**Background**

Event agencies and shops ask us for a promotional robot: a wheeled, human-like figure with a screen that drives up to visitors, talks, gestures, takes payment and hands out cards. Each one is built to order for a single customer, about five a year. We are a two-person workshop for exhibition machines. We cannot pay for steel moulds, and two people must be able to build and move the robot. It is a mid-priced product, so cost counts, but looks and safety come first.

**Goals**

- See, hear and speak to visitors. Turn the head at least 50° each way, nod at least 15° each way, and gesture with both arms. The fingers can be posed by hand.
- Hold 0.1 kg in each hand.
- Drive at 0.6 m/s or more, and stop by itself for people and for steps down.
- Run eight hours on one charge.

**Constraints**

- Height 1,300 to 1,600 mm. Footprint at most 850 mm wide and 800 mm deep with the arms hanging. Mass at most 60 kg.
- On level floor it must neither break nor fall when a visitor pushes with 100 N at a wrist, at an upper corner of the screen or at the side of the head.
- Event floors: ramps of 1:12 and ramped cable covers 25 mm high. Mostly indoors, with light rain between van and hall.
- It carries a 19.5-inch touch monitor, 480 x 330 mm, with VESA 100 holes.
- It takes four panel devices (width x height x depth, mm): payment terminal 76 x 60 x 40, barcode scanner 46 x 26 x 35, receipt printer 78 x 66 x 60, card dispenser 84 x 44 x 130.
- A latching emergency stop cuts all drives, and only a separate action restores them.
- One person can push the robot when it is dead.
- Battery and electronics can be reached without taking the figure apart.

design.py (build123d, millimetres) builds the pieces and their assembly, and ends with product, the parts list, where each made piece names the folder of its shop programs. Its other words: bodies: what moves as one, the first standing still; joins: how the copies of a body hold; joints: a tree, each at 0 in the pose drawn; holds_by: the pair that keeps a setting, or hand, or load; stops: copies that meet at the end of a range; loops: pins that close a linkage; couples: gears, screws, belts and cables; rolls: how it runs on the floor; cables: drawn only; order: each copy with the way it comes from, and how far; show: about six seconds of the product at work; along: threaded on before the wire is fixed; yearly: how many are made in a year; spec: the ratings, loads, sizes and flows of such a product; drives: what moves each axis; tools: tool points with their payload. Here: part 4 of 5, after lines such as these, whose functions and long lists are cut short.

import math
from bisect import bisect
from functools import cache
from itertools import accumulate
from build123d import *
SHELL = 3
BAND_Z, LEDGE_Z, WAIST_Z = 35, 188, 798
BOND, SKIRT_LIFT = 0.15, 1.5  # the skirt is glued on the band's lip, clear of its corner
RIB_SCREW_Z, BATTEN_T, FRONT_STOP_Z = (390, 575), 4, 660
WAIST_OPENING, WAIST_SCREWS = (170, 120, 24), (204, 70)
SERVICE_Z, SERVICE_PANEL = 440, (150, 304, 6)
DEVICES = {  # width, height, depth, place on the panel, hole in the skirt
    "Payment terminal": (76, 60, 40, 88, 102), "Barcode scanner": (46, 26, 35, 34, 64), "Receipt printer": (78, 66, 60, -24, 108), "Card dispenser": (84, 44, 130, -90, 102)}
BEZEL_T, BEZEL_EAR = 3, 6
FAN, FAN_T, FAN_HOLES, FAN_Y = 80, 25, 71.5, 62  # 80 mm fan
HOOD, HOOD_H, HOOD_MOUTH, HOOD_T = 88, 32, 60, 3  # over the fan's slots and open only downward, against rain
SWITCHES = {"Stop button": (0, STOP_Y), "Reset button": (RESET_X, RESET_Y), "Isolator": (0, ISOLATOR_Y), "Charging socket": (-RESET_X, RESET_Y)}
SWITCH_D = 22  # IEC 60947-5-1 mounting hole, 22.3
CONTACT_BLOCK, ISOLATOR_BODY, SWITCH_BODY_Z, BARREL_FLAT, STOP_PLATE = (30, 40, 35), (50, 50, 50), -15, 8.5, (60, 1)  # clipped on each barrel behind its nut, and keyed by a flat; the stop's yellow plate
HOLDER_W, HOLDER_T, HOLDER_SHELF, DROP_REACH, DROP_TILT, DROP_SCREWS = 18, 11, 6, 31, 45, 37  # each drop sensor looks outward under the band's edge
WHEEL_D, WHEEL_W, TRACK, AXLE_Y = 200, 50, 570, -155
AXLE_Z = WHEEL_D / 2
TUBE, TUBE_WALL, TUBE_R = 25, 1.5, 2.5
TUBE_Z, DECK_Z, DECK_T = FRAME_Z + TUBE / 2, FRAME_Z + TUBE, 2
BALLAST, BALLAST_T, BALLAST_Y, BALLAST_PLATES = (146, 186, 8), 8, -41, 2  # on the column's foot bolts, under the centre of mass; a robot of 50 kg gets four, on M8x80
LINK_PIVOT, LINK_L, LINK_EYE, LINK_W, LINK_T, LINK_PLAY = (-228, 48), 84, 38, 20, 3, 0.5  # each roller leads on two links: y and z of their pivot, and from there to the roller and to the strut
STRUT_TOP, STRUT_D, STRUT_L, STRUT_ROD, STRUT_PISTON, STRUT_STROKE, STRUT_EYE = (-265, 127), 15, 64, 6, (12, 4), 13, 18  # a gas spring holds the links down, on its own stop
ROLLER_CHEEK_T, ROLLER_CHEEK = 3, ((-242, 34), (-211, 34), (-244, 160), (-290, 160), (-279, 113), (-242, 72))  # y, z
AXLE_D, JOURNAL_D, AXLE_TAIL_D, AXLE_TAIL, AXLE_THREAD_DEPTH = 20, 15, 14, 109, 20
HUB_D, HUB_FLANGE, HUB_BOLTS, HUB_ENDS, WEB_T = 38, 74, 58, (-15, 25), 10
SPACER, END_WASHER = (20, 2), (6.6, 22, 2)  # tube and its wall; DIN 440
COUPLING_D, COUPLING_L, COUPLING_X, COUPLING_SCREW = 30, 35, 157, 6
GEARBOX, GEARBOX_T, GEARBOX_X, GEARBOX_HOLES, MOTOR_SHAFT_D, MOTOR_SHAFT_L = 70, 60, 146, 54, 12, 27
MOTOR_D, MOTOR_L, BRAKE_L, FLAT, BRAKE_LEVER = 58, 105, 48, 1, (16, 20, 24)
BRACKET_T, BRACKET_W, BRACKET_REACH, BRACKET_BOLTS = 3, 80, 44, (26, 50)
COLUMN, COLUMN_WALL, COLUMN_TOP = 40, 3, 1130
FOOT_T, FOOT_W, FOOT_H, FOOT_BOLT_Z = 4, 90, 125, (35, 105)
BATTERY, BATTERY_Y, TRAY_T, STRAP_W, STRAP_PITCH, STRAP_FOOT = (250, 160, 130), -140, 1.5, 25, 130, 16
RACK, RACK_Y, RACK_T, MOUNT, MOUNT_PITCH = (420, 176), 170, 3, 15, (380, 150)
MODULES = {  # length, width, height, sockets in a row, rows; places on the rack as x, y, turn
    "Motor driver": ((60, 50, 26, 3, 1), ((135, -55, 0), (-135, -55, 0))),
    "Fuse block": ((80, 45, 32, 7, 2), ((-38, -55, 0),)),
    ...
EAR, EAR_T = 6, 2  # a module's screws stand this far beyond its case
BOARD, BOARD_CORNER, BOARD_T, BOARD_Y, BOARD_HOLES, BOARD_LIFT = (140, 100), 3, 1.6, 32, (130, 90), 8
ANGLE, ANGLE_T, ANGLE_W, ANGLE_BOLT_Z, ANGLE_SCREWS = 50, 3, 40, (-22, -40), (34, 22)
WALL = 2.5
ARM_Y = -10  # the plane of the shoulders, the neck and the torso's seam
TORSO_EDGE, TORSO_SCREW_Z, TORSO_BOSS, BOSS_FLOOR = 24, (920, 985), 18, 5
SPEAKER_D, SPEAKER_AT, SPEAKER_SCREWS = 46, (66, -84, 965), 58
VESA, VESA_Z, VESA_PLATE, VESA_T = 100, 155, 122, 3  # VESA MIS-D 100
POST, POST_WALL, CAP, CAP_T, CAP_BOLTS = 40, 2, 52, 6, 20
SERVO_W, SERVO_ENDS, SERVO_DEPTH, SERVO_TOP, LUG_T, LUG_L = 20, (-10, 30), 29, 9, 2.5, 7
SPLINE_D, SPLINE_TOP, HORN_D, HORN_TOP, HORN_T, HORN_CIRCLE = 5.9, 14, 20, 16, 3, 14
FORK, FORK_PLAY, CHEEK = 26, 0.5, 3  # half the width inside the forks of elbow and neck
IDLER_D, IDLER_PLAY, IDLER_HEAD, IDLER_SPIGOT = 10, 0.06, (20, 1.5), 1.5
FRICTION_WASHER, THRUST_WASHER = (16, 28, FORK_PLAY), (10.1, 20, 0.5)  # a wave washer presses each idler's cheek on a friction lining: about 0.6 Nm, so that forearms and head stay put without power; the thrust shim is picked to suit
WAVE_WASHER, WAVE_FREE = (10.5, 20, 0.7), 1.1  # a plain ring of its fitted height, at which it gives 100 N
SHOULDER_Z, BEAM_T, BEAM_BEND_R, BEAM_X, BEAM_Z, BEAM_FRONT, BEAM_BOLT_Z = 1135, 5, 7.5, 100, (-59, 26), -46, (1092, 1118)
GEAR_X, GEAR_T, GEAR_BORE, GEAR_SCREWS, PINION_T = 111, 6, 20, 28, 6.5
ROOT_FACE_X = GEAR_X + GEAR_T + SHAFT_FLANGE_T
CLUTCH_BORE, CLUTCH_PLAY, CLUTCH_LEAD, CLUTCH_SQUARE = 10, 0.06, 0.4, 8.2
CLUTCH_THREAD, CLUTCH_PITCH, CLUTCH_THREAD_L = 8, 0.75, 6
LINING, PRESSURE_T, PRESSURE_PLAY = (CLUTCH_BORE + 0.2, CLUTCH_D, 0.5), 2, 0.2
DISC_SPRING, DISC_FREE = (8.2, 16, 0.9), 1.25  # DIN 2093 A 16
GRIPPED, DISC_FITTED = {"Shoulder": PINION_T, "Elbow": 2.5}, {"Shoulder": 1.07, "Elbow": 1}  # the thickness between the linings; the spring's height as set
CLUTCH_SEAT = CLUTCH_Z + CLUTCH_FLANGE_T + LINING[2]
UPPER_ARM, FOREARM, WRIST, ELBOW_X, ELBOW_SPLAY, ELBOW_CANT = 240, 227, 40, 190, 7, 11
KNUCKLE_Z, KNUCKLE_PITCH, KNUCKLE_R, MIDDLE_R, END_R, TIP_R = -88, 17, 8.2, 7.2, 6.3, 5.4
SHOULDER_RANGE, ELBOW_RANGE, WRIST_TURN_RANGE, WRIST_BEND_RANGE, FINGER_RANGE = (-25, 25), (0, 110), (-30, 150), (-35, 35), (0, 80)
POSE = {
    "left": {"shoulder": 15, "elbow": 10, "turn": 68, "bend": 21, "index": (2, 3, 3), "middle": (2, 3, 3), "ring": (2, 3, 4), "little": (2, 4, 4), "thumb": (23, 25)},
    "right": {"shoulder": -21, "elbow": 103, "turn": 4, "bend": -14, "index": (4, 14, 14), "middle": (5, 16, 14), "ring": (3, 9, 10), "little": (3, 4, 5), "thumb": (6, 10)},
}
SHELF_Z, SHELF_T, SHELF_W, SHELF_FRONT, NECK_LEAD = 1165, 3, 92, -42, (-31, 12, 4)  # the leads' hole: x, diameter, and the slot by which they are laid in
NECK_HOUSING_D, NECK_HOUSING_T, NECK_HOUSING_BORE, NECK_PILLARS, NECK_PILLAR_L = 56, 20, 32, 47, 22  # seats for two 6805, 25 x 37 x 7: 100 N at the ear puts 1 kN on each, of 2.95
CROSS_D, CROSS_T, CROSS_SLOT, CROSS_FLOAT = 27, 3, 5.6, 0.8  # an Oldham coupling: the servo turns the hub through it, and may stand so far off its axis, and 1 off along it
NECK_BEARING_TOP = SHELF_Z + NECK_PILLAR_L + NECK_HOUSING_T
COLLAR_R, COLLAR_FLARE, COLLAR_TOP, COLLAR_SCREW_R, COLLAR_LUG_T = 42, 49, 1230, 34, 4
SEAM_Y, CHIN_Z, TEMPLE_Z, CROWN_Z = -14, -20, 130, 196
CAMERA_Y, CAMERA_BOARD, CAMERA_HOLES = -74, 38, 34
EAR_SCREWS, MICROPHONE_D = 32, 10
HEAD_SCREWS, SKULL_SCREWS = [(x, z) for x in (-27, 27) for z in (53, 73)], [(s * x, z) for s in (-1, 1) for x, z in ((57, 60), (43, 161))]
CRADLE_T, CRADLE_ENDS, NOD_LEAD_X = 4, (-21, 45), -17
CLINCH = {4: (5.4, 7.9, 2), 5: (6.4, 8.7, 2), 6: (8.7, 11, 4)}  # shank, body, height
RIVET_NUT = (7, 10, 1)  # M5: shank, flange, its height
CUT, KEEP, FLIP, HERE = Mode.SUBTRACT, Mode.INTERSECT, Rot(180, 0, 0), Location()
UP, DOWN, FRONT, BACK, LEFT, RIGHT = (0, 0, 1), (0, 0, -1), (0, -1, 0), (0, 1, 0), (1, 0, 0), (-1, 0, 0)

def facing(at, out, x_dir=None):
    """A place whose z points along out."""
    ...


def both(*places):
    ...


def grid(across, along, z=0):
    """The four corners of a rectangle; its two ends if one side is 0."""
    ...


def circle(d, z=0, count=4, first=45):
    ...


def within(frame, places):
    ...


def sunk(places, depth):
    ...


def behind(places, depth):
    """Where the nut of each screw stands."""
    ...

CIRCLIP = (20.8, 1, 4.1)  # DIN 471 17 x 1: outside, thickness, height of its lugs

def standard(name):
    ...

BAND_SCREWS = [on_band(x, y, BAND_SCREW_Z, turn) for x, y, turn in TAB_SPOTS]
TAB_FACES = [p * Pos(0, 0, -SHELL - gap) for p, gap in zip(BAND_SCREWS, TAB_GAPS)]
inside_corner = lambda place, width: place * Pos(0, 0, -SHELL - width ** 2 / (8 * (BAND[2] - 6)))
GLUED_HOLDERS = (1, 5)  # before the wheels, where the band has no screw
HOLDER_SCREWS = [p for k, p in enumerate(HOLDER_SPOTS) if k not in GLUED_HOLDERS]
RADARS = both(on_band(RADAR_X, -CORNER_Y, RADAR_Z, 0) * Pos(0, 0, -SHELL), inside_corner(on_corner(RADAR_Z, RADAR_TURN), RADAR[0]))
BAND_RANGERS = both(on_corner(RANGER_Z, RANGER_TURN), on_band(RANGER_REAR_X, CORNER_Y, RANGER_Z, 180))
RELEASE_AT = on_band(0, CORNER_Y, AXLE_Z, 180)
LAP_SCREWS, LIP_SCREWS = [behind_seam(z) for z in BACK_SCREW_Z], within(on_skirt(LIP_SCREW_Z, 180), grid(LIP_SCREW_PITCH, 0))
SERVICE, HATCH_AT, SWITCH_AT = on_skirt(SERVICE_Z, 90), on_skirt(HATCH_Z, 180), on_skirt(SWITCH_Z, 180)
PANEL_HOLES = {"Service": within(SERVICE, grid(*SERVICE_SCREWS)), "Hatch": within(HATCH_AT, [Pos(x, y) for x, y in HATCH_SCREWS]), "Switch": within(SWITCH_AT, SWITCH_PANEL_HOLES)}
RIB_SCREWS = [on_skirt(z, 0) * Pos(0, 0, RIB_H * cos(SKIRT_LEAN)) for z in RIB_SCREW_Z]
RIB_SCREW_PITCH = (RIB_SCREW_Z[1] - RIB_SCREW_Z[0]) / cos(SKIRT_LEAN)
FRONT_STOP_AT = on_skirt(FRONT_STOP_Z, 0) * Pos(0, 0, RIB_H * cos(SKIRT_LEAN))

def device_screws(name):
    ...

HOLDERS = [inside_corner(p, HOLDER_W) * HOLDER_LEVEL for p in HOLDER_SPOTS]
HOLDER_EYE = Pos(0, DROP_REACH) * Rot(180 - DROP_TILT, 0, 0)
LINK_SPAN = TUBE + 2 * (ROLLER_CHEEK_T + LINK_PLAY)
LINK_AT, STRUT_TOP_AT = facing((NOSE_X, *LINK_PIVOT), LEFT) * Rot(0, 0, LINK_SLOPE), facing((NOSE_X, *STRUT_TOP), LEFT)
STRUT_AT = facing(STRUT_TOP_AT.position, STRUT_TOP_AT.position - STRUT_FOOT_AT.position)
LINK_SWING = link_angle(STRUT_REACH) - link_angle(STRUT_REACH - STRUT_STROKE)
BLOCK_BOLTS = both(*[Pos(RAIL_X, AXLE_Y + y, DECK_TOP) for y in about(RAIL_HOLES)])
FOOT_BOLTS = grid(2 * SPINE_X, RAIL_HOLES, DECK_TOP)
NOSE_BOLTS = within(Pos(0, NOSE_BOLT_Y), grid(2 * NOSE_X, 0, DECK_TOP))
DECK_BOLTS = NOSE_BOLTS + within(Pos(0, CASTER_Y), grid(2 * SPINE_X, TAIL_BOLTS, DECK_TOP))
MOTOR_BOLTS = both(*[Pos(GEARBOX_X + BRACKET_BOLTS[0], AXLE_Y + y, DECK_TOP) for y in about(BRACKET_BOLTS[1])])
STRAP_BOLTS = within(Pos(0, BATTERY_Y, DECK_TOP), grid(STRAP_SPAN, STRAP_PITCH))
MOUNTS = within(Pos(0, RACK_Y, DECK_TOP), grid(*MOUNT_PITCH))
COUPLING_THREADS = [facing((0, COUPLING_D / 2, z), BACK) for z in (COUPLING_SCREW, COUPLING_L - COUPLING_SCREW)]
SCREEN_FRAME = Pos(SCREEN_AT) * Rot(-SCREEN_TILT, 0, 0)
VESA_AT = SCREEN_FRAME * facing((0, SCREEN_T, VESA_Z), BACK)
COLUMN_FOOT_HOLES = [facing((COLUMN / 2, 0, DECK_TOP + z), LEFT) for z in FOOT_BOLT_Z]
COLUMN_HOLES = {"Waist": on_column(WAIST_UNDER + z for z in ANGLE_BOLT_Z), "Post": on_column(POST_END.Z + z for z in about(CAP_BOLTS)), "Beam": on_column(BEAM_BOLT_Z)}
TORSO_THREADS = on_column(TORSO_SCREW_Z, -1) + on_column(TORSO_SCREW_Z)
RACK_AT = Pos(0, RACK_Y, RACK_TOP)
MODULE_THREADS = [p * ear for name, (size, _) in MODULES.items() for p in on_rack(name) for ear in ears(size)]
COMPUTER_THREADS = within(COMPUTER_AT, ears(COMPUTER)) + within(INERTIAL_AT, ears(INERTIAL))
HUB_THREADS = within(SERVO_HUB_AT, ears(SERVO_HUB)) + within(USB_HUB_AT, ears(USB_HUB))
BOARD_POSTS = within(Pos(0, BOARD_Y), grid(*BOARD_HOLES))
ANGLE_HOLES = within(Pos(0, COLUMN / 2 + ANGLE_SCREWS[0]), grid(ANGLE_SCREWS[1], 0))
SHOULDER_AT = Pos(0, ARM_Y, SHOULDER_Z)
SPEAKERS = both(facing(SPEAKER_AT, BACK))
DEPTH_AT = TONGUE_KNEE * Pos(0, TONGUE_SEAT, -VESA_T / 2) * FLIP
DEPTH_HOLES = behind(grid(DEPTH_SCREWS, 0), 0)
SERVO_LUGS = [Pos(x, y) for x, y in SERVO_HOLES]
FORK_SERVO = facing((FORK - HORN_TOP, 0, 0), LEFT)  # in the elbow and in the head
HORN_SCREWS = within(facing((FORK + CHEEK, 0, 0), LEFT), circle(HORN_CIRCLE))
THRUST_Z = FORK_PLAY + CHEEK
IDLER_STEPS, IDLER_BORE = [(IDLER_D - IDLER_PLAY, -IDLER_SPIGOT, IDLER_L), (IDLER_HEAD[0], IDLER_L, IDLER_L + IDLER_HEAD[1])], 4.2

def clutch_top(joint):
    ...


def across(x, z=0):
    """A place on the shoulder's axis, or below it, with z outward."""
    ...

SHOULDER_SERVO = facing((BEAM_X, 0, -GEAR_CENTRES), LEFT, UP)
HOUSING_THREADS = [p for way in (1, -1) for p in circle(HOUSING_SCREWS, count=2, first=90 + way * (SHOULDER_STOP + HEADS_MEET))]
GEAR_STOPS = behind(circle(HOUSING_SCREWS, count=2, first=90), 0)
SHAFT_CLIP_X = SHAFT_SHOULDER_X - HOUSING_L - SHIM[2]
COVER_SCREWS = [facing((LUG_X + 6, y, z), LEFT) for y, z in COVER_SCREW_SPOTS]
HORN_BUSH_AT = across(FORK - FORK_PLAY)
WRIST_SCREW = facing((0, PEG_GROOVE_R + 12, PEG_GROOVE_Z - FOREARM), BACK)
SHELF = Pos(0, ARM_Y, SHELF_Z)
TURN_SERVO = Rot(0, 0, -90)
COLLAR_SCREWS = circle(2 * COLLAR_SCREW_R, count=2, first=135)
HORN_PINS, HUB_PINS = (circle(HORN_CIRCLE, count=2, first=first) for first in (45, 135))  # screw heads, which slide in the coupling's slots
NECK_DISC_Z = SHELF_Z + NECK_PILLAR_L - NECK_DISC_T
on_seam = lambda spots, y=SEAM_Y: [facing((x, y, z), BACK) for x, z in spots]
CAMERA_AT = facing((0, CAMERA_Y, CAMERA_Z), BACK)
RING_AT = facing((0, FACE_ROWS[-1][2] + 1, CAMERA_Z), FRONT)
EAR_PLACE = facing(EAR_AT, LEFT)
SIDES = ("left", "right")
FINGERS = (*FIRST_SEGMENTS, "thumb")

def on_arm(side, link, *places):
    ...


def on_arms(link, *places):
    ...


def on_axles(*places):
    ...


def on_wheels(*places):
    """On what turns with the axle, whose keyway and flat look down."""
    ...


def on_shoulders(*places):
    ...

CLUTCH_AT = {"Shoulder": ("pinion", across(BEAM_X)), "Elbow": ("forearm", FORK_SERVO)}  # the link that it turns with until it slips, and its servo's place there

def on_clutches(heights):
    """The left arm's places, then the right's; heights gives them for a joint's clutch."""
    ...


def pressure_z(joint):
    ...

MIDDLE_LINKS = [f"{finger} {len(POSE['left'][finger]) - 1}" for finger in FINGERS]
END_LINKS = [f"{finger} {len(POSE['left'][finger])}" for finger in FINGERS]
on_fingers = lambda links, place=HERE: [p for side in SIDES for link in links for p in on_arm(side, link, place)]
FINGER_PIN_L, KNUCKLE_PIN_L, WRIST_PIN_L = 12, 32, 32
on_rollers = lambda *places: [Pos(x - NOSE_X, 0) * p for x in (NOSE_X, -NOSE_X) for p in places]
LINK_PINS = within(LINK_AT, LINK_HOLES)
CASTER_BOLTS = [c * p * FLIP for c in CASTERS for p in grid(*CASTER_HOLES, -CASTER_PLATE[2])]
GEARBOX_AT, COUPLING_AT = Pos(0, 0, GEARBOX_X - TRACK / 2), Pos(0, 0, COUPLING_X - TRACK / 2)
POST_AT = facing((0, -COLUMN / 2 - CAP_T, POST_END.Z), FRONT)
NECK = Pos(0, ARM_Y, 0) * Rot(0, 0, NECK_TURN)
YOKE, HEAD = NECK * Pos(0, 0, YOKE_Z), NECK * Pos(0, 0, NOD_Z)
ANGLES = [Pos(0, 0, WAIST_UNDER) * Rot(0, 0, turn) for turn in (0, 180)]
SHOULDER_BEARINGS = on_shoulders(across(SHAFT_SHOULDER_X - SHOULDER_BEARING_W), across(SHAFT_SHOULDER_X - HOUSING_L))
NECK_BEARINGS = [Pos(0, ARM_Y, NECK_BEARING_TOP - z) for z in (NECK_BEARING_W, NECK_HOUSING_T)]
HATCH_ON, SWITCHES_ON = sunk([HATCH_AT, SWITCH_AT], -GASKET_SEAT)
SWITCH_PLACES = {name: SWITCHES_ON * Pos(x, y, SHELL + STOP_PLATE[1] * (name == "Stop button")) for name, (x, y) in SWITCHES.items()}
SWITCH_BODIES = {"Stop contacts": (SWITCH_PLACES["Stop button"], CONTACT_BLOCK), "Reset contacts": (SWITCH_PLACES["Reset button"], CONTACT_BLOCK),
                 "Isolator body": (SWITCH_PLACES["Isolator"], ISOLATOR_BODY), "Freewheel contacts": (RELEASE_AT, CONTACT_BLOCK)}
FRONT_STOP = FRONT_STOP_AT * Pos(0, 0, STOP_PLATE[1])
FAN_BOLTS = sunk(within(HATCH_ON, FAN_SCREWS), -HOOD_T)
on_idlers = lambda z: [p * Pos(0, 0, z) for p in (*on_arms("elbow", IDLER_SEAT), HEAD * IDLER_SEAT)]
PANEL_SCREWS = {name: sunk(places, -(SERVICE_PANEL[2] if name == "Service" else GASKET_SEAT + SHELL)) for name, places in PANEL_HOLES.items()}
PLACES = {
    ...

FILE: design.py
    "Band": [HERE], "Skirt": [HERE], "Left lap strip": [HERE], "Right lap strip": [HERE], "Top lap strip": [HERE], "Seam seal": [HERE], "Skirt back": [HERE],
    "Rib batten": [RIB_SCREWS[0] * Pos(0, RIB_SCREW_PITCH / 2, -SHELL - BATTEN_T)],
    "Sensor holder": HOLDERS, "Ranger": BAND_RANGERS, "Radar": RADARS, "Drop sensor": [h * HOLDER_EYE for h in HOLDERS], "Freewheel pull": [RELEASE_AT], "Freewheel knob": [RELEASE_AT],
    "Service panel": [SERVICE], "Service seal": [SERVICE], **{name: [SERVICE * Pos(0, size[3], SERVICE_PANEL[2])] for name, size in DEVICES.items()},
    "Hatch": [HATCH_ON], "Hatch gasket": [HATCH_AT], "Fan": [HATCH_ON * Pos(0, FAN_Y, -FAN_T)], "Vent hood": [HATCH_ON * Pos(0, FAN_Y, SHELL)],
    "Switch panel": [SWITCHES_ON], "Switch gasket": [SWITCH_AT], **{name: [place] + [FRONT_STOP] * (name == "Stop button") for name, place in SWITCH_PLACES.items()}, "Panel nut": behind([*[SWITCHES_ON * Pos(x, y, SHELL) for x, y in SWITCHES.values()], FRONT_STOP_AT, RELEASE_AT], SHELL),
    **{name: [place] + [FRONT_STOP] * (name == "Stop contacts") for name, (place, _) in SWITCH_BODIES.items()}, "Stop plate": sunk([SWITCH_PLACES["Stop button"], FRONT_STOP], STOP_PLATE[1]),
    "Socket cap": [SWITCH_PLACES["Charging socket"] * Pos(0, 0, 5)],
    "Torso front": [HERE], "Torso back": [HERE], "Speaker": SPEAKERS,
    "Screen case": [SCREEN_FRAME], "Screen glass": [SCREEN_FRAME], "Sound bar": [SCREEN_FRAME],
    "VESA plate": [VESA_AT], "Depth camera": [VESA_AT * DEPTH_AT], "Screen post": [POST_AT], "Post cap": [POST_AT * Pos(0, 0, -CAP_T)],
    "Shoulder beam": [SHOULDER_AT], "Shoulder housing": on_shoulders(across(BEAM_X)),
    "Shoulder bearing inner ring": SHOULDER_BEARINGS, "Shoulder bearing outer ring": SHOULDER_BEARINGS,
    "Shoulder servo": on_shoulders(SHOULDER_SERVO), "Shoulder servo spline": on_arms("pinion", across(BEAM_X)),
    "Pinion": on_arms("pinion", across(BEAM_X + CLUTCH_SEAT)),
    **{f"{joint} clutch hub": on_arms(link, at) for joint, (link, at) in CLUTCH_AT.items()},
    **{f"{joint} clutch spring": on_arms(link, at * Pos(0, 0, pressure_z(joint) + PRESSURE_T)) for joint, (link, at) in CLUTCH_AT.items()},
    "Clutch lining": on_clutches(lambda joint: [CLUTCH_SEAT - LINING[2], CLUTCH_SEAT + GRIPPED[joint]]), "Pressure plate": on_clutches(lambda joint: [pressure_z(joint)]),
    "Shoulder gear": on_arms("upper arm", across(GEAR_X)), "Shoulder shaft": on_arms("upper arm", across(GEAR_X)), "Shoulder shim": on_arms("upper arm", across(SHAFT_CLIP_X)),
    "Shoulder clip": on_arms("upper arm", across(SHAFT_CLIP_X - CIRCLIP[1])),
    **{f"{side.title()} {name}": on_arm(side, link) for side in SIDES for name, link in (("upper arm", "upper arm"), ("elbow cover", "elbow"), ("forearm", "forearm"), ("wrist", "wrist"), ("palm", "hand"))},
    "Elbow servo": on_arms("elbow", FORK_SERVO), "Elbow servo spline": on_arms("forearm", FORK_SERVO), "Elbow servo horn": on_arms("forearm", FORK_SERVO),
    "Horn bush": on_arms("elbow", HORN_BUSH_AT * FLIP), "Idler bush": on_idlers(0), "Friction washer": on_idlers(0), "Thrust washer": on_idlers(THRUST_Z), "Wave washer": on_idlers(THRUST_Z + THRUST_WASHER[2]),
    "Long phalanx": on_fingers(["middle 1"]),
    "Skew phalanx A": on_arm("left", "index 1") + on_arm("right", "ring 1"), "Skew phalanx B": on_arm("left", "ring 1") + on_arm("right", "index 1"),
    "Left short phalanx": on_arm("left", "little 1"), "Right short phalanx": on_arm("right", "little 1"),
    "Middle phalanx": on_fingers(MIDDLE_LINKS), "Fingertip": on_fingers(END_LINKS),
    "Neck plate": [SHELF], "Neck grommet": [SHELF * Pos(NECK_LEAD[0], 0, SHELF_T)], "Turn servo": [SHELF * TURN_SERVO], "Turn servo horn": [NECK * Pos(0, 0, SHELF_Z)],
    "Neck housing": [Pos(0, ARM_Y, NECK_BEARING_TOP)], "Neck bearing inner ring": NECK_BEARINGS, "Neck bearing outer ring": NECK_BEARINGS,

    "Neck coupling": [NECK * Pos(0, 0, (SHELF_Z + HORN_TOP + NECK_DISC_Z - CROSS_T) / 2)], "Neck disc": [NECK * Pos(0, 0, NECK_DISC_Z)], "Neck hub": [YOKE], "Neck yoke": [YOKE], "Collar": [SHELF * Pos(0, 0, SHELF_T)],
    "Head cradle": [HEAD], "Nod servo": [HEAD * FORK_SERVO], "Nod servo horn": [HEAD * FORK_SERVO],
    "Face": [HEAD], "Camera ring": [HEAD * RING_AT], "Camera": [HEAD * CAMERA_AT], "Skull": [HEAD], "Ear": [HEAD * EAR_PLACE], "Microphone": [HEAD * EAR_PLACE],
}

# Set screws, and the screws of casters, wheel drives, gears, horns and idlers, have a nylon locking patch, which their names leave out
FASTENERS = {
    "Tab nut": ("CLINCH M5", behind(TAB_FACES, DECK_T)),
    "Strap nut": ("CLINCH M5", behind(STRAP_BOLTS, DECK_T)),
    "Mount nut": ("CLINCH M4", behind(MOUNTS, DECK_T)),
    "Bracket nut": ("CLINCH M6", behind(MOTOR_BOLTS, DECK_T + BRACKET_T)),
    "Deck bolt": ("ISO7380 M6x40", DECK_BOLTS), "Deck nut": ("ISO10511 M6", behind(NOSE_BOLTS, DECK_T + TUBE)),
    "Caster bolt": ("ISO7380 M6x12", CASTER_BOLTS),
    "Roller bolt": ("ISO4762 M8x50", on_rollers(*sunk(LINK_PINS, -LINK_SPAN / 2 - LINK_T))), "Roller nut": ("ISO10511 M8", on_rollers(*behind(LINK_PINS, LINK_SPAN / 2 + LINK_T))),
    "Strut bolt": ("ISO4762 M8x45", on_rollers(*sunk([STRUT_TOP_AT], -TUBE / 2 - ROLLER_CHEEK_T))), "Strut nut": ("ISO10511 M8", on_rollers(*behind([STRUT_TOP_AT], TUBE / 2 + ROLLER_CHEEK_T))),
    "Bearing screw": ("ISO7380 M6x12", sunk(PLACES["Bearing washer"], -END_WASHER[2])),
    "Axle screw": ("ISO7380 M6x16", on_wheels(Pos(0, 0, HUB_ENDS[1] + END_WASHER[2]))),
    "Wheel bolt": ("ISO4762 M6x20", on_wheels(*circle(HUB_BOLTS, WEB_T / 2))),
    "Coupling screw": ("ISO4026 M5x8", on_wheels(*[COUPLING_AT * p * Pos(0, 0, (d - COUPLING_D) / 2 - FLAT + 8) for p, d in zip(COUPLING_THREADS, (MOTOR_SHAFT_D, AXLE_TAIL_D))])),
    "Gearbox screw": ("ISO4762 M5x12", on_axles(*within(GEARBOX_AT, grid(GEARBOX_HOLES, GEARBOX_HOLES, BRACKET_T)))),
    "Block bolt": ("ISO4762 M8x45", BLOCK_BOLTS), "Motor bolt": ("ISO7380 M6x12", MOTOR_BOLTS),
    "Foot bolt": ("ISO4762 M8x60", sunk(FOOT_BOLTS, -FOOT_T)), "Foot nut": ("ISO10511 M8", behind(FOOT_BOLTS, DECK_T + TUBE + BALLAST_PLATES * BALLAST_T)),
    "Column bolt": ("ISO4762 M8x60", sunk(COLUMN_FOOT_HOLES, -FOOT_T)), "Column nut": ("ISO10511 M8", behind(COLUMN_FOOT_HOLES, COLUMN + FOOT_T)),
    "Strap screw": ("ISO7380 M5x10", sunk(STRAP_BOLTS, -2 * TRAY_T)),
    "Tray screw": ("ISO7380 M4x8", within(RACK_AT, grid(*MOUNT_PITCH))),
    "Module screw": ("ISO7380 M3x6", sunk(within(RACK_AT, MODULE_THREADS), -EAR_T)),
    "Computer screw": ("ISO7380 M3x6", sunk(COMPUTER_THREADS, -EAR_T)), "Hub screw": ("ISO7380 M3x6", sunk(HUB_THREADS, -EAR_T)),
    "Board standoff": ("STANDOFF M3x8", sunk(within(RACK_AT, BOARD_POSTS), RACK_T)),
    "Board screw": ("ISO7380 M3x6", sunk(within(RACK_AT, BOARD_POSTS), RACK_T - BOARD_LIFT - BOARD_T)),
    "Angle bolt": ("ISO4762 M6x55", sunk(COLUMN_HOLES["Waist"], -ANGLE_T)), "Angle nut": ("ISO10511 M6", behind(COLUMN_HOLES["Waist"], COLUMN + ANGLE_T)),
    "Waist plate screw": ("TAPPING 3.5x13", [p for angle in ANGLES for p in behind(within(angle, ANGLE_HOLES), ANGLE_T)]),
    "Skirt nut": ("CLINCH M4", behind(sum(PANEL_HOLES.values(), []), SHELL) + behind(LIP_SCREWS, 2 * SHELL + BOND)),
    "Lap insert": ("INSERT M4x6", sunk(both(*LAP_SCREWS), SHELL + BOND + 0.2)), "Back screw": ("ISO7380 M4x10", both(*LAP_SCREWS) + LIP_SCREWS),
    "Rib screw": ("ISO7380 M4x8", RIB_SCREWS), "Band screw": ("ISO7380 M5x10", BAND_SCREWS), "Waist screw": ("TAPPING 3.5x13", grid(*WAIST_SCREWS, WAIST_Z)),
    "Holder insert": ("INSERT M4x6", sunk([inside_corner(p, HOLDER_W) for p in HOLDER_SCREWS], 0.2)), "Holder screw": ("ISO7380 M4x10", HOLDER_SCREWS),
    "Drop sensor screw": ("TAPPING 2.9x6.5", [h * HOLDER_EYE * p for h in HOLDERS for p in grid(DROP_SCREWS, 0, 1.5)]),
    "Service panel screw": ("ISO7380 M4x12", PANEL_SCREWS["Service"]), "Hatch screw": ("ISO7380 M4x10", PANEL_SCREWS["Hatch"]), "Switch panel screw": ("ISO7380 M4x10", PANEL_SCREWS["Switch"]),
    "Device screw": ("TAPPING 2.9x9.5", [p for name in DEVICES for p in sunk(within(SERVICE, device_screws(name)), -BEZEL_T)]),
    "Fan screw": ("ISO7380 M4x40", FAN_BOLTS), "Fan nut": ("ISO10511 M4", behind(FAN_BOLTS, HOOD_T + SHELL + FAN_T)),
    "Beam bolt": ("ISO4762 M6x60", sunk(COLUMN_HOLES["Beam"], -BEAM_T - SHELF_T)), "Beam nut": ("ISO10511 M6", behind(COLUMN_HOLES["Beam"], COLUMN)),
    "Housing screw": ("ISO4762 M4x12", on_shoulders(*within(across(BEAM_X + BEAM_T), HOUSING_THREADS))),
    "Stop screw": ("ISO4762 M5x6", on_arms("upper arm", *within(across(GEAR_X), GEAR_STOPS))),
    "Shoulder servo screw": ("ISO7380 M3x8", on_shoulders(*behind(within(SHOULDER_SERVO, SERVO_LUGS), LUG_T))),
    "Clutch nut": (f"ISO4035 M{CLUTCH_THREAD}x{CLUTCH_PITCH}", on_clutches(lambda joint: [pressure_z(joint) + PRESSURE_T + DISC_FITTED[joint]])),
    "Pinion screw": ("ISO7380 M3x16", on_arms("pinion", across(BEAM_X + clutch_top("Shoulder")))),
    "Arm insert": ("INSERT M4x8", on_arms("upper arm", *behind(within(across(ROOT_FACE_X), circle(GEAR_SCREWS)), 0))),
    "Gear screw": ("ISO7380 M4x20", on_arms("upper arm", *behind(within(across(GEAR_X), circle(GEAR_SCREWS)), 0))),
    "Elbow servo screw": ("TAPPING 2.9x9.5", on_arms("elbow", *within(FORK_SERVO, SERVO_LUGS))),
    "Cover screw": ("TAPPING 2.9x13", on_arms("elbow", *COVER_SCREWS)),
    "Elbow horn screw": ("ISO7380 M3x12", on_arms("forearm", FORK_SERVO * Pos(0, 0, clutch_top("Elbow")))),
    "Idler insert": ("INSERT M4x4", on_idlers(-IDLER_SPIGOT)), "Idler screw": ("ISO7380 M4x12", on_idlers(IDLER_STEPS[1][2])),
    "Wrist insert": ("INSERT M4x6", on_arms("forearm", WRIST_SCREW)), "Wrist screw": ("ISO4026 M4x12", on_arms("forearm", WRIST_SCREW)),
    "Wrist pin": (f"ISO8751 4x{WRIST_PIN_L}", on_arms("wrist", Pos(0, 0, -WRIST) * across(-WRIST_PIN_L / 2))),
    "Knuckle pin": (f"ISO8751 3x{KNUCKLE_PIN_L}", on_arms("hand", *both(across(KNUCKLE_PITCH - KNUCKLE_PIN_L / 2, KNUCKLE_Z)))),
    "Middle pin": (f"ISO8751 3x{FINGER_PIN_L}", on_fingers(MIDDLE_LINKS, facing((FINGER_PIN_L / 2, 0, 0), RIGHT))),
    "Tip pin": (f"ISO8751 3x{FINGER_PIN_L}", on_fingers(END_LINKS, facing((FINGER_PIN_L / 2, 0, 0), RIGHT))),
    "Neck standoff": (f"STANDOFF M3x{NECK_PILLAR_L}", within(SHELF, circle(NECK_PILLARS))),
    "Turn servo screw": ("ISO7380 M3x6", behind(within(SHELF * TURN_SERVO, SERVO_LUGS), LUG_T)),
    "Neck housing screw": ("ISO7380 M3x25", within(Pos(0, ARM_Y), circle(NECK_PILLARS, NECK_BEARING_TOP))),
    "Collar screw": ("ISO7380 M3x8", sunk(within(SHELF, COLLAR_SCREWS), -SHELF_T - COLLAR_LUG_T)),
    "Horn pin screw": ("ISO4762 M3x5", within(NECK * Pos(0, 0, SHELF_Z + HORN_TOP), HORN_PINS)), "Neck disc screw": ("ISO4762 M3x8", behind(within(NECK * Pos(0, 0, NECK_DISC_Z), HUB_PINS), 0)),
    "Yoke screw": ("ISO4762 M3x10", within(YOKE, circle(HORN_CIRCLE, CHEEK))),
    "Nod servo screw": ("TAPPING 2.9x9.5", within(HEAD * FORK_SERVO, SERVO_LUGS)), "Nod horn screw": ("ISO7380 M3x6", within(HEAD, HORN_SCREWS)),
    "Head insert": ("INSERT M4x6", within(HEAD, on_seam(HEAD_SCREWS))), "Head screw": ("ISO7380 M4x10", within(HEAD, on_seam(HEAD_SCREWS, SEAM_Y + CRADLE_T))),
    "Camera screw": ("TAPPING 2.2x6.5", within(HEAD * CAMERA_AT, grid(CAMERA_HOLES, CAMERA_HOLES, BOARD_T))),
    "Ear screw": ("TAPPING 2.9x9.5", behind(within(HEAD * EAR_PLACE, grid(EAR_SCREWS, 0)), WALL)),
    "Skull screw": ("TAPPING 3.5x13", within(HEAD, on_seam(SKULL_SCREWS, SEAM_Y + CRADLE_T))),
    "Speaker screw": ("TAPPING 2.9x9.5", [s * p for s in SPEAKERS for p in grid(0, SPEAKER_SCREWS - 2, 1.5)]),
    "Torso nut": ("RIVETNUT M5x12", TORSO_THREADS), "Torso screw": ("ISO4762 M5x16", sunk(TORSO_THREADS, -RIVET_NUT[2] - BOSS_FLOOR)),
    "VESA screw": ("ISO7380 M4x10", within(VESA_AT, grid(VESA, VESA, VESA_T))), "Post bolt": ("ISO4762 M6x50", COLUMN_HOLES["Post"]),
    "Depth camera screw": ("ISO7380 M3x6", sunk(within(VESA_AT * DEPTH_AT, DEPTH_HOLES), -VESA_T)),
}
PLACES |= {name: places for name, (_, places) in FASTENERS.items()}


def copies(name, piece=None):
    piece = standard(FASTENERS[name][0]) if piece is None else piece
    return [piece.moved(place) for place in PLACES[name]]


# ======================================================================== names, joints and steps
def every(*names):
    return [f"{name}-{k + 1}" for name in names for k in range(len(PLACES[name]))]


def of(side, *names):
    """The left or the right half of the copies; of the torso's screws, the front or the rear half."""
    return [c for name in names for half in [len(PLACES[name]) // 2] for c in every(name)[half * SIDES.index(side):][:half]]


def place_of(copy):
    name, _, number = copy.rpartition("-")
    return PLACES[name][int(number) - 1]


def xyz(vector):
    return [round(v, 6) for v in vector]


def way(place, local=UP):
    return xyz((place * Pos(local)).position - place.position)


def put(names, direction, travel):
    return {"put": names, "from": list(direction), "travel": travel}


def fit(names, travel=None, local=UP):
    """Steps that bring copies in along their own axes, those of one direction together."""
    ways = {}
    for copy in names:
        ways.setdefault(tuple(round(v, 5) + 0 for v in way(place_of(copy), local)), []).append(copy)
    size = FASTENERS.get(names[0].rpartition("-")[0], [""])[0]
    return [put(group, direction, travel or 12 + float(size.partition("x")[2] or 10)) for direction, group in ways.items()]


def fasten(*names, side=None):
    return [step for name in names for step in fit(of(side, name) if side else every(name))]


def group(name, steps, direction, travel):
    """Built aside, then put in as one."""
    return [{"group": name, "steps": steps}, put(["@" + name], direction, travel)]


def hinge(name, on, moves, place, axis=UP, limits=None, now=0, **more):
    return {"name": name, "type": "hinge", "on": on, "moves": moves, "at": xyz(place.position), "axis": way(place, axis), **({"range": [v - now for v in limits]} if limits else {}), **more}


def pairs(first, second, how):
    return [[a, b, how] for a, b in zip(first, second * len(first) if len(second) == 1 else second)]


def own(side, name):
    return f"{side.title()} {name}-1"


def finger_links(side):
    """Each finger joint: its link, the link before it, its segment, the piece that holds its pin, and the pin."""
    n = SIDES.index(side)
    first = {"index": f"Skew phalanx {'AB'[n]}-{n + 1}", "middle": f"Long phalanx-{n + 1}", "ring": f"Skew phalanx {'BA'[n]}-{n + 1}", "little": own(side, "short phalanx")}
    for k, finger in enumerate(FINGERS):
        chain = [(first[finger], of(side, "Knuckle pin")[k < 2])] if finger in first else []
        chain += [(of(side, segment)[k], of(side, pin)[k]) for segment, pin in (("Middle phalanx", "Middle pin"), ("Fingertip", "Tip pin"))]
        before, holder = "hand", own(side, "palm")
        for j, (segment, pin) in enumerate(chain, 1):
            yield f"{finger} {j}", before, segment, holder, pin
            before, holder = f"{finger} {j}", segment


IDLER_PARTS = ("Idler insert", "Friction washer", "Thrust washer", "Wave washer", "Idler bush", "Idler screw")
CLEAR_OF_BODY = {"left": {"left elbow": 40}, "right": {"right shoulder": 25, "right elbow": -60}}


def clutch_parts(side, joint):
    """One clutch's copies, as they are stacked."""
    k = list(CLUTCH_AT).index(joint)
    hub, gripped, spring = of(side, f"{joint} clutch hub", ("Pinion", "Elbow servo horn")[k], f"{joint} clutch spring")
    inner, outer = of(side, "Clutch lining")[2 * k:2 * k + 2]
    return [hub, inner, gripped, outer, of(side, "Pressure plate")[k], spring, of(side, "Clutch nut")[k]]


def arm_bodies(side):
    bodies = {
        "wheel": of(side, "Axle", "Axle key", "Axle spacer", "Wheel hub", "Axle washer", "Axle screw", "Wheel rim", "Tyre", "Wheel bolt", "Axle bearing inner ring", "Jaw coupling", "Coupling screw", "Gearmotor shaft"),
        "fork": of(side, "Caster fork"), "caster": of(side, "Caster wheel"), "tip roller": of(side, "Tip roller"),
        "roller links": of(side, "Roller link", "Link sleeve", "Roller bolt", "Roller nut"), "strut": of(side, "Roller strut"), "strut rod": of(side, "Roller strut rod"),
        "pinion": [*of(side, "Shoulder servo spline", "Pinion screw"), *clutch_parts(side, "Shoulder")],
        "upper arm": [own(side, "upper arm"), own(side, "elbow cover"), *of(side, "Shoulder shaft", "Shoulder gear", "Gear screw", "Stop screw", "Arm insert", "Shoulder shim", "Shoulder clip", "Shoulder bearing inner ring", "Elbow servo", "Elbow servo screw", "Horn bush", "Cover screw", *IDLER_PARTS)],
        "forearm": [own(side, "forearm"), *of(side, "Elbow servo spline", "Elbow horn screw", "Wrist insert", "Wrist screw"), *clutch_parts(side, "Elbow")],
        "wrist": [own(side, "wrist"), *of(side, "Wrist pin")],
        "hand": [own(side, "palm")],
    }
    for link, before, segment, _, pin in finger_links(side):
        bodies[link] = [segment]
        bodies[before] += [pin] * (pin not in bodies[before])
    return {f"{side} {link}": names for link, names in bodies.items()}


def arm_joints(side):
    n = SIDES.index(side)
    pose, hand, at = POSE[side], (1, -1)[n], lambda link: on_arm(side, link)[0]
    joint = lambda name, on, moves, *rest, **more: hinge(f"{side} {name}", on if on == "frame" else f"{side} {on}", f"{side} {moves}", *rest, **more)
    posed = lambda a, b: {"holds_by": [a, b], "after": CLEAR_OF_BODY[side]}
    return [
        joint("wheel", "frame", "wheel", Pos(hand * TRACK / 2, AXLE_Y, AXLE_Z), LEFT),
        joint("swivel", "frame", "fork", place_of(*of(side, "Caster fork"))), joint("caster", "fork", "caster", place_of(*of(side, "Caster wheel"))),
        joint("roller links", "frame", "roller links", on_rollers(LINK_AT)[n], DOWN, (0, LINK_SWING), holds_by="load"), joint("tip roller", "roller links", "tip roller", place_of(*of(side, "Tip roller"))),
        joint("strut", "frame", "strut", on_rollers(STRUT_TOP_AT)[n], UP, (-2, 2)), joint("strut rod", "strut", "strut rod", on_rollers(STRUT_AT)[n], UP, (0, STRUT_STROKE), type="slide", holds_by="load"),
        joint("shoulder", "frame", "upper arm", at("upper arm") * Pos(hand * BEAM_X, 0, 0), RIGHT, SHOULDER_RANGE, pose["shoulder"]),
        joint("pinion", "frame", "pinion", at("pinion") * Pos(hand * GEAR_X, 0, 0), RIGHT),
        joint("elbow", "upper arm", "forearm", at("forearm"), RIGHT, ELBOW_RANGE, pose["elbow"]),
        joint("wrist turn", "forearm", "wrist", at("wrist"), (0, 0, hand), WRIST_TURN_RANGE, pose["turn"], **posed(*of(side, "Wrist screw"), own(side, "wrist"))),
        joint("wrist bend", "wrist", "hand", at("hand"), LEFT, WRIST_BEND_RANGE, pose["bend"], **posed(*of(side, "Wrist pin"), own(side, "palm"))),
        *[joint(link, before, link, at(link), LEFT, FINGER_RANGE, pose[link[:-2]][int(link[-1]) - 1], **posed(pin, segment)) for link, before, segment, _, pin in finger_links(side)],
    ]


def arm_stops(side):
    ranges = {j["name"]: j.get("range") for j in arm_joints(side)}
    meeting = [("roller links", *of(side, "Roller strut", "Roller strut rod")), ("strut rod", *of(side, "Roller strut", "Roller strut rod")),
               ("wrist turn", *of(side, "Wrist screw"), own(side, "wrist")), ("wrist bend", own(side, "wrist"), own(side, "palm")), *[(link, segment, holder) for link, _, segment, holder, _ in finger_links(side)]]
    return [{"joint": f"{side} {name}", "at": end, "between": [a, b]} for name, a, b in meeting for end in ranges[f"{side} {name}"]]


def arm_joins(side):
    pins = {pin: holder for _, _, _, holder, pin in finger_links(side)}
    return [*[[pin, holder, "press"] for pin, holder in pins.items()], *pairs(of(side, "Wrist pin"), [own(side, "wrist")], "press"), *pairs(of(side, "Wrist insert"), [own(side, "forearm")], "press"),
            *pairs(of(side, "Arm insert", "Idler insert"), [own(side, "upper arm")], "press"), *pairs(of(side, "Elbow servo horn"), [own(side, "forearm")], "press"),
            *pairs(of(side, "Shoulder bearing outer ring"), of(side, "Shoulder housing"), "press"), [*of(side, "Horn bush"), own(side, "elbow cover"), "press"], [*of(side, "Friction washer"), own(side, "upper arm"), "glue"],
            *pairs(of(side, "Roller cheek"), of(side, "Nose tube"), "weld"),
            *pairs(of(side, "Axle bearing inner ring"), of(side, "Axle"), "press"), *pairs(of(side, "Axle bearing outer ring"), of(side, "Bearing block"), "press"), *pairs(of(side, "Bracket nut"), of(side, "Motor bracket"), "press")]


def bearing(name, number, direction, travel=40):
    return put([f"{name} bearing {ring} ring-{number}" for ring in ("inner", "outer")], direction, travel)


def drive_steps(side):
    n, one = 2 * SIDES.index(side), lambda *names: of(side, *names)
    outward, inward = (LEFT, RIGHT) if side == "left" else (RIGHT, LEFT)
    wheel = [{"put": one("Axle")}, bearing("Axle", n + 2, outward, 90), put(one("Bearing block"), inward, 80), bearing("Axle", n + 1, inward, 50), *fit(one("Bearing washer"), 10), *fasten("Bearing screw", side=side),
             put(one("Axle spacer"), outward, 80), put(one("Axle key"), DOWN, 20), put(one("Wheel hub"), outward, 50), put(one("Axle washer"), outward, 10), *fasten("Axle screw", side=side),
             put(one("Wheel rim", "Tyre"), outward, 70), *fasten("Wheel bolt", side=side), put(one("Jaw coupling"), inward, 30)]
    motor = [{"put": one("Motor bracket")}, *fasten("Bracket nut", side=side), put(one("Gearmotor", "Gearmotor shaft"), inward, 80), *fasten("Gearbox screw", side=side)]
    return group(f"{side} drive", [*wheel, *group(f"{side} motor", motor, inward, 30), *fasten("Coupling screw", side=side)], DOWN, 220)


def roller_steps(side):
    one, (in_roller, in_rod, in_cheeks) = lambda *names: of(side, *names), of(side, "Link sleeve")
    strut = [{"put": one("Roller strut", "Roller strut rod")}, put([*one("Strut sleeve"), in_rod], LEFT, 35)]
    return [*group(f"{side} strut", strut, DOWN, 50), put([in_cheeks], LEFT, 35), put(one("Roller link")[:1], LEFT, 10), put(one("Roller link")[1:], RIGHT, 10),
            *group(f"{side} roller", [{"put": one("Tip roller")}, put([in_roller], LEFT, 35)], FRONT, 40)]


def clutch_steps(side, joint):
    """Stacked and set on the bench, then pushed on the spline."""
    hub, *stack = clutch_parts(side, joint)
    return group(f"{side} {joint.lower()} clutch", [{"put": [hub]}, *[step for copy in stack for step in fit([copy], 20)]], way(place_of(hub)), 20)


def shoulder_steps(side):
    n, one = 2 * SIDES.index(side), lambda *names: of(side, *names)
    outward, inward = (LEFT, RIGHT) if side == "left" else (RIGHT, LEFT)
    housing = [{"put": one("Shoulder housing")}, bearing("Shoulder", n + 1, outward), bearing("Shoulder", n + 2, inward)]
    return [*group(f"{side} housing", housing, inward, 20), *fasten("Housing screw", side=side), put(one("Shoulder servo", "Shoulder servo spline"), inward, 25), *fasten("Shoulder servo screw", side=side),
            *clutch_steps(side, "Shoulder"), *fasten("Pinion screw", side=side)]


def idler_steps(number):
    return [step for name in IDLER_PARTS[2:] for step in fit([f"{name}-{number}"], 16)]


def arm_steps(side):
    one, links = lambda *names: of(side, *names), list(finger_links(side))
    outward, inward = (LEFT, RIGHT) if side == "left" else (RIGHT, LEFT)
    along = lambda link, local: way(on_arm(side, link)[0], local)
    hand = [{"put": [own(side, "palm")]}]
    for finger in FINGERS:  # each finger is pinned aside, then goes on its knuckle
        hand += fit(one("Knuckle pin"), 35) * (finger == "thumb")
        first, *rest = [row for row in links if row[0].startswith(finger)]
        steps = [{"put": [first[2]]}, *[step for link, _, segment, _, pin in rest for step in (put([segment], along(link, DOWN), 16), *fit([pin], 16))]]
        hand += group(f"{side} {finger}", steps, along(first[0], DOWN), 16)
    hand += [*fit(one("Middle pin")[-1:], 16), put([own(side, "wrist")], along("wrist", UP), 30), *fasten("Wrist pin", side=side)]
    arm = [{"put": [own(side, "upper arm")]}, *fasten("Arm insert", "Idler insert", side=side), *fit(one("Friction washer"), 12), put(one("Shoulder shaft"), inward, 20), put(one("Shoulder gear"), inward, 80), *fasten("Gear screw", "Stop screw", side=side),
           put(one("Elbow servo", "Elbow servo spline"), along("elbow", outward), 60), *fasten("Elbow servo screw", side=side),
           *group(f"{side} cover", [{"put": [own(side, "elbow cover")]}, *fit(one("Horn bush"), 12, DOWN)], along("elbow", outward), 40), *fasten("Cover screw", side=side)]
    forearm = [put([own(side, "forearm")], along("forearm", DOWN), 70), *clutch_steps(side, "Elbow"), *fasten("Elbow horn screw", side=side), *idler_steps(SIDES.index(side) + 1),
               *group(f"{side} hand", hand, along("forearm", DOWN), 35), *fasten("Wrist insert", "Wrist screw", side=side)]
    early, late = (forearm, []) if side == "left" else ([], forearm)
    return [*group(f"{side} arm", arm + early, outward, 90), put(one("Shoulder shim"), inward, 12), put(one("Shoulder clip"), inward, 12)], late

BASE_STEPS = [
    {"put": ["Cross tube-1"]}, put(every("Rail"), BACK, 40), put(["Cross tube-2"], BACK, 40), put(every("Nose tube"), FRONT, 40), put(every("Tail tube"), BACK, 40), put(every("Roller cheek"), DOWN, 30),
    put(every("Rail sleeve", "Nose sleeve"), UP, 30), *group("deck", [{"put": ["Deck-1"]}, *fasten("Tab nut", "Strap nut", "Mount nut"), put(every("Grommet"), UP, 20)], UP, 60),
    *group("casters", [{"put": ["Caster seat-1"]}, put(every("Caster plate", "Caster fork", "Caster wheel"), DOWN, 40), *fasten("Caster bolt")], DOWN, 40), *fasten("Deck bolt", "Deck nut"),
    *[step for side in SIDES for step in roller_steps(side)], *fasten("Strut bolt", "Strut nut", "Roller bolt", "Roller nut"),
    *group("column", [{"put": ["Column-1"]}, *fit(every("Foot sleeve") + every("Column sleeve")[:2], 45, DOWN), put(["Column foot-1"], LEFT, 30), put(["Column foot-2"], RIGHT, 30), *fasten("Column bolt", "Column nut"), put(["Waist angle-1"], BACK, 30), put(["Waist angle-2"], FRONT, 30),
                      *fasten("Angle bolt", "Angle nut"), put(["Waist plate-1"], UP, 370), *fasten("Waist plate screw"), put(every("Trunk grommet"), UP, 25)], UP, 40),
    *[put([plate], DOWN, 60) for plate in every("Ballast plate")], *fasten("Foot bolt", "Foot nut"), *drive_steps("left"), *drive_steps("right"), *fasten("Block bolt", "Motor bolt"),
    put(["Battery tray-1"], UP, 40), put(every("Tray liner"), UP, 30), put(["Battery-1"], UP, 60),
    *[step for n in (1, 2) for step in group(f"strap {n}", [{"put": [f"Battery strap-{n}"]}, put([f"Strap liner-{n}"], DOWN, 140)], UP, 160)], *fasten("Strap screw"),
    put(every("Rubber mount"), UP, 20),
    *group("electronics", [{"put": ["Electronics tray-1"]}, *fit(every("Board standoff"), 20, DOWN), put(every(*MODULES), UP, 60), *fasten("Module screw"), put(["Controller board-1"], UP, 60), *fasten("Board screw")], UP, 60),
    *fasten("Tray screw"), put(["Computer-1", "Inertial unit-1"], BACK, 60), *fasten("Computer screw"),
]
SKIRT_NUTS = {"Skirt-1": every("Skirt nut")[:4], "Skirt back-1": every("Skirt nut")[4:-2], "Band-1": every("Skirt nut")[-2:]}
LAP_INSERTS = {"Top lap strip-1": [of(side, "Lap insert")[-1] for side in SIDES], **{own(side, "lap strip"): of(side, "Lap insert")[:-1] for side in SIDES}}
HOLDER_INSERTS = dict(zip([holder for k, holder in enumerate(every("Sensor holder")) if k not in GLUED_HOLDERS], every("Holder insert")))
SKIRT_STEPS = [
    *[{"group": strip, "steps": [{"put": [strip]}, *fit(inserts)]} for strip, inserts in LAP_INSERTS.items()],
    *group("skirt", [{"put": ["Skirt-1"]}, *fit(SKIRT_NUTS["Skirt-1"]), *fit(["Rib batten-1"], 30, DOWN), *fasten("Rib screw"),
                     *fit(["Stop plate-2"], 10), *fit(["Stop button-2"], 50), *fit(every("Panel nut")[-2:-1], 45), *fit(["Stop contacts-2"], 40, DOWN),
                     *[put([f"@{strip}"], direction, 30) for strip, direction in zip(LAP_INSERTS, (DOWN, RIGHT, LEFT))], put(["Seam seal-1"], BACK, 40),
                     put(["Band-1"], DOWN, 50), *fit(SKIRT_NUTS["Band-1"])], UP, 1120), *fasten("Band screw", "Waist screw"),
    *fit(every("Ranger"), 30), put(["Freewheel pull-1", "Freewheel knob-1"], way(RELEASE_AT), 60), *fit(every("Panel nut")[-1:], 55), *fit(["Freewheel contacts-1"], 36, DOWN),
    *[{"put": [radar], "path": [[3 * v for v in way(place_of(radar), DOWN)], [0, 0, -100]]} for radar in every("Radar")],
    *[step for n, holder in enumerate(HOLDERS, 1) for step in (
        {"group": f"sensor {n}", "steps": [{"put": [f"Sensor holder-{n}"]}, *(fit([HOLDER_INSERTS[f"Sensor holder-{n}"]]) if n - 1 not in GLUED_HOLDERS else []), *fit([f"Drop sensor-{n}"], 20), *fit(every("Drop sensor screw")[2 * n - 2:2 * n])]},
        {"put": [f"@sensor {n}"], "path": [[3 * v for v in way(holder, BACK)], [0, 0, -80]]})], *fasten("Holder screw"),
    *group("service", [{"put": ["Service panel-1"]}, *fit(["Service seal-1"], 30, DOWN)], way(SERVICE), 30), *fasten("Service panel screw"), *fit(every(*DEVICES), 150), *fasten("Device screw"),
    *group("skirt back", [{"put": ["Skirt back-1"]}, *fit(SKIRT_NUTS["Skirt back-1"])], BACK, 250), *fasten("Back screw"),
    *fit(every("Switch gasket", "Hatch gasket"), 20),
    *group("switches", [{"put": ["Switch panel-1"]}, *fit(["Stop plate-1"], 10), *fit([f"{name}-1" for name in SWITCHES], 50), *fit(every("Panel nut")[:-2], 45), *fit([f"{name}-1" for name in SWITCH_BODIES][:-1], 40, DOWN), *fit(["Socket cap-1"], 15)], way(SWITCH_AT), 80), *fasten("Switch panel screw"),
    *group("hatch", [{"put": ["Hatch-1"]}, *fit(["Fan-1"], 30, DOWN), *fit(["Vent hood-1"], 20), *fasten("Fan screw", "Fan nut")], way(HATCH_AT), 50), *fasten("Hatch screw"),
]
BODY_STEPS = [
    *fit(every("Column sleeve")[2:], 45, DOWN), *fasten("Torso nut"), *fit(every("Servo hub", "USB hub"), 30), *fasten("Hub screw"),
    *group("neck", [{"put": ["Neck plate-1"]}, *fit(["Neck grommet-1"], 15), *fit(every("Neck standoff"), 25, DOWN), put(["Turn servo-1", "Turn servo horn-1"], DOWN, 30), *fasten("Turn servo screw"),
                    *fasten("Horn pin screw"), put(["Neck coupling-1"], UP, 20),
                    *group("neck bearing", [{"put": ["Neck housing-1"]}, bearing("Neck", 1, UP), bearing("Neck", 2, DOWN), put(["Neck hub-1"], UP, 35), put(["Neck disc-1"], DOWN, 10), *fasten("Neck disc screw")], UP, 30), *fasten("Neck housing screw"),
                    put(["Collar-1"], UP, 50), *fasten("Collar screw"), put(["Neck yoke-1"], UP, 50), *fasten("Yoke screw")], UP, 110),
    *group("shoulders", [{"put": ["Shoulder beam-1"]}, *shoulder_steps("left"), *shoulder_steps("right")], BACK, 120),
    *fasten("Beam bolt", "Beam nut"), *arm_steps("left")[0], *arm_steps("right")[0],
    *group("cradle", [{"put": ["Head cradle-1"]}, *fit(["Idler insert-3"]), *fit(["Friction washer-3"], 12), put(["Nod servo-1", "Nod servo horn-1"], way(HEAD, LEFT), 50), *fasten("Nod servo screw")], UP, 50), *fasten("Nod horn screw"), *idler_steps(3),
    *group("face", [{"put": ["Face-1"]}, *fasten("Head insert"), *fit(["Camera ring-1"], 15), *fit(["Camera-1"], 100), *fasten("Camera screw")], way(HEAD, FRONT), 80), *fasten("Head screw"),
    *group("skull", [{"put": ["Skull-1"]}, *group("ear", [{"put": ["Ear-1"]}, *fit(["Microphone-1"], 15, DOWN)], way(HEAD, LEFT), 20), *fasten("Ear screw")], way(HEAD, BACK), 90), *fit(every("Skull screw"), 110),
    *group("chest", [{"put": ["Torso front-1"]}, put(every("Speaker"), BACK, 80), *fasten("Speaker screw")], FRONT, 130), *fit(of("left", "Torso screw"), 110), *arm_steps("right")[1],
    *group("screen", [{"put": ["Screen post-1"]}, put(["Post cap-1"], BACK, 20), *fit(["VESA plate-1"], 20, DOWN), *fit(["Depth camera-1"], 20), *fasten("Depth camera screw"),
                      put(["Screen case-1", "Screen glass-1", "Sound bar-1"], way(VESA_AT, DOWN), 30), *fasten("VESA screw")], FRONT, 250),
    *fasten("Post bolt"), put(["Torso back-1"], BACK, 120), *fit(of("right", "Torso screw"), 90),
]


def made(material, finish, *names):
    return {name: {"folder": name.lower().replace(" ", "_"), "material": material, "finish": finish} for name in names}


def bought(what, finish, grams, *names, threads=(), **more):
    return {name: {"bought": what, "finish": finish, "grams": grams, **({"threads": list(threads)} if threads else {}), **more} for name in names}


def thread(d, pitch, places, depth, male=False):
    return [{"male": male, "d": d, "pitch": pitch, "from": xyz(p.position), "to": xyz(q.position)} for p, q in zip(places, sunk(places, depth))]


WHITE, BLACK, BLUE = "white paint", "#17171a paint", "#1b2450 paint"
SERVO = "standard steel-geared serial bus servo 6 V, {} Nm at stall, with all-round position sensor, torque limit and overload cut-out, 25T"
BODY_SERVO, ELBOW_SERVO = SERVO.format(2.4), SERVO.format(3.2)
DISC = f"disc spring washer DIN 2093 A 16x8.2x0.9, free height {DISC_FREE}"
GEARMOTOR = "back-drivable bevel-planetary geared DC motor 24 V 80 W 45:1 with 500-line encoder, and power-off brake of 6 Nm at the output with hand release"
MONITOR = "19.5 inch USB-C touch monitor 19 V 20 W with webcam and sound bar"
CASTER = "swivel castor 75 mm, polyurethane, 75 kg"
STRUT = f"gas spring 15/6, 180 N, stroke {STRUT_STROKE}, oil-damped in compression, with bushed eyes"
RELEASE = "key-locked push-pull control 22 mm for two Bowden cables, key trapped while it is out, with a break and a make contact 24 V 6 A"
WHEEL = "wheel 200 x 50 with solid rubber tyre"
STOP_BUTTON, RESET_BUTTON = (f"{kind} switch 22 mm 24 V 6 A with clip-on contact block" for kind in ("latching emergency stop", "push-button"))
ISOLATOR = "rotary battery isolator switch 22 mm 32 V 50 A with clip-on body"
SWITCH_THREAD = thread(SWITCH_D, 1.5, [HERE], 14, True)
HORN_THREADS = thread(3, 0.5, circle(HORN_CIRCLE, HORN_TOP), HORN_T)
SPLINE_THREAD = thread(3, 0.5, [Pos(0, 0, SPLINE_TOP)], 6)
PIECES = {
    **made("mild steel S235", "black paint", "Cross tube", "Rail", "Nose tube", "Tail tube", "Roller cheek", "Screen post", "Post cap", "VESA plate"),
    **made("mild steel S235", "zinc steel", "Deck", "Caster seat", "Ballast plate", "Motor bracket", "Column foot", "Battery tray", "Battery strap", "Rail sleeve", "Nose sleeve", "Roller link", "Link sleeve", "Strut sleeve", "Axle spacer", "Neck disc", "Pressure plate"),
    **made("structural steel S355", "zinc steel", "Neck yoke"),
    **made("steel C45", "blackened steel", "Axle"), **made("steel C45", "zinc steel", "Shoulder clutch hub", "Elbow clutch hub"),
    **made("alloy steel 42CrMo4", "blackened steel", "Shoulder shaft"),
    **made("aluminium 5052-H32", "aluminium", "Electronics tray", "Waist angle", "Rib batten", "Shoulder beam", "Neck plate"),
    **made("aluminium 6061-T6", "aluminium", "Bearing block", "Wheel hub", "Column", "Shoulder housing", "Neck housing", "Neck hub", "Foot sleeve", "Column sleeve"),
    **made("aluminium 7075-T6", "aluminium", "Shoulder gear"),
    **made("brass C360", "brass", "Idler bush", "Elbow servo horn"),
    **made("acetal (POM)", "white plastic", "Neck coupling"),
    **made("plywood", "plywood", "Waist plate"),
    **made("FR4", "green", "Controller board"),
    **made("rubber EPDM", "black rubber", "Hatch gasket", "Switch gasket"),
    **made("ABS", WHITE, "Band", "Skirt", "Skirt back", "Hatch", "Switch panel"),
    **made("PA12", WHITE, "Service panel", "Vent hood", "Face", *[f"{side.title()} {name}" for side in SIDES for name in ("upper arm", "elbow cover", "forearm", "wrist", "palm", "short phalanx")],
           "Long phalanx", "Skew phalanx A", "Skew phalanx B", "Middle phalanx", "Fingertip"),
    **made("PA12", BLUE, "Torso front", "Torso back"),
    **made("PA12", BLACK, "Skull", "Ear", "Collar", "Camera ring", "Sensor holder"),
    **made("PA12", "grey plastic", "Head cradle", "Left lap strip", "Right lap strip", "Top lap strip"),
    **{name: {"bought": size} for name, (size, _) in FASTENERS.items()},
    **{name: {"bought": FASTENERS[name][0], "finish": WHITE} for name in ("Band screw", "Rib screw", "Holder screw", "Service panel screw")},
    **bought("knurled broaching nut M4 for plastics", "zinc steel", 0.6, "Skirt nut", material="steel", threads=thread(4, 0.7, [Pos(0, 0, CLINCH[4][2])], CLINCH[4][2] + 0.9)),
    **bought("knurled blind rivet nut M5", "zinc steel", 2, "Torso nut", material="steel", threads=thread(5, 0.8, [Pos(0, 0, RIVET_NUT[2])], 13)),
    **{f"{name} bearing {ring} ring": {"bought": f"BEARING {number}"} for name, number in (("Axle", 6202), ("Shoulder", 6903), ("Neck", 6805)) for ring in ("inner", "outer")},
    **bought(CASTER, "zinc steel", 120, "Caster plate", "Caster fork", material="steel"), **bought(CASTER, "dark grey plastic", 100, "Caster wheel", material="PA6"),
    **bought("anti-tip roller 50 x 32, bore 12", "black plastic", 50, "Tip roller", material="PA6"),
    **bought(STRUT, "black paint", 55, "Roller strut", material="steel"), **bought(STRUT, "chrome", 25, "Roller strut rod", material="steel"),
    **bought(WHEEL, "aluminium", 480, "Wheel rim", material="aluminium"), **bought(WHEEL, "black rubber", 690, "Tyre", material="rubber"),
    **bought("circlip DIN 471 17x1", "blackened steel", 1.1, "Shoulder clip", material="spring steel", flexible=True),
    **bought("parallel key DIN 6885 A 5x5x28", "steel", 5, "Axle key", material="steel"), **bought("washer DIN 440 6.6x22x2", "zinc steel", 5, "Axle washer", "Bearing washer", material="steel"),
    **bought("shim ring 17x21x0.5", "steel", 0.45, "Shoulder shim", material="steel"), **bought("shim ring 10x20x0.5", "steel", 0.9, "Thrust washer", material="steel"),
    **bought(f"wave spring washer 10.5x20x0.3, free height {WAVE_FREE}, 250 N/mm", "blackened steel", 0.5, "Wave washer", material="spring steel"),
    **bought("friction washer 16x28x0.5, fibre", "dark grey plastic", 0.3, "Friction washer", material="phenolic laminate"), **bought("polymer plain bush 20x22x3", "dark grey plastic", 0.3, "Horn bush", material="acetal (POM)"),
    **bought("jaw coupling 30 x 35, bores 12 and 14, 12 Nm", "aluminium", 50, "Jaw coupling", material="aluminium",
             threads=[t for p, d in zip(COUPLING_THREADS, (MOTOR_SHAFT_D, AXLE_TAIL_D)) for t in thread(5, 0.8, [p], (COUPLING_D - d) / 2)]),
    **bought(GEARMOTOR, "black paint", 2200, "Gearmotor", material="aluminium", threads=thread(5, 0.8, grid(GEARBOX_HOLES, GEARBOX_HOLES), 14)), **bought(GEARMOTOR, "steel", 50, "Gearmotor shaft", material="steel"),
    **bought("LiFePO4 battery pack 25.6 V 30 Ah with BMS protection, thermistor, 30 A fuse, and fused charging port with blocking diode", "dark grey plastic", 6500, "Battery"),
    **bought("rubber mount 15 x 15, M4 stud and M4 thread", "black rubber", 7, "Rubber mount", material="rubber", threads=thread(4, 0.7, [HERE], 6, True) + thread(4, 0.7, [Pos(0, 0, MOUNT)], 6)),
    **bought("cable grommet 21 x 28 x 2", "black rubber", 3, "Grommet", material="rubber"), **bought("split cable grommet 9 x 12 x 3", "black rubber", 0.6, "Neck grommet", material="rubber"),
    **bought("split cable grommet 36 x 12 for seven cables of 3 to 5", "black rubber", 16, "Trunk grommet", material="rubber"), **bought("self-adhesive foam tape 25 x 4.5", "black rubber", 8, "Strap liner", material="foam"),
    **bought("self-adhesive foam tape 15 x 4.5", "black rubber", 2, "Tray liner", material="foam"),
    **bought("self-adhesive closed-cell EPDM foam tape 11 x 3", "black rubber", 8, "Seam seal", material="foam"), **bought("self-adhesive closed-cell EPDM foam tape 6 x 3", "black rubber", 2, "Service seal", material="foam"),
    **bought(f"spur pinion, module 1, 20 teeth, {PINION_T} wide, bore {CLUTCH_BORE} H7", "brass", 13, "Pinion", material="brass"),
    **bought("friction washer 10.2x17x0.5, fibre", "dark grey plastic", 0.1, "Clutch lining", material="phenolic laminate"),
    **bought(f"{DISC}, set to 720 N", "blackened steel", 1, "Shoulder clutch spring", material="spring steel"), **bought(f"{DISC}, set to 970 N", "blackened steel", 1, "Elbow clutch spring", material="spring steel"),
    **{name: {"bought": f"light coiled spring pin {FASTENERS[name][0]}", "finish": "stainless steel", "material": "stainless spring steel 301"} for name in ("Wrist pin", "Knuckle pin", "Middle pin", "Tip pin")},
    **bought("H-bridge motor driver 24 V 15 A with current limit, stall cut-out and roll-away limiter", "aluminium", 90, "Motor driver"), **bought("fuse block 32 V, twelve blade fuses and a minus bus", "black plastic", 130, "Fuse block"),
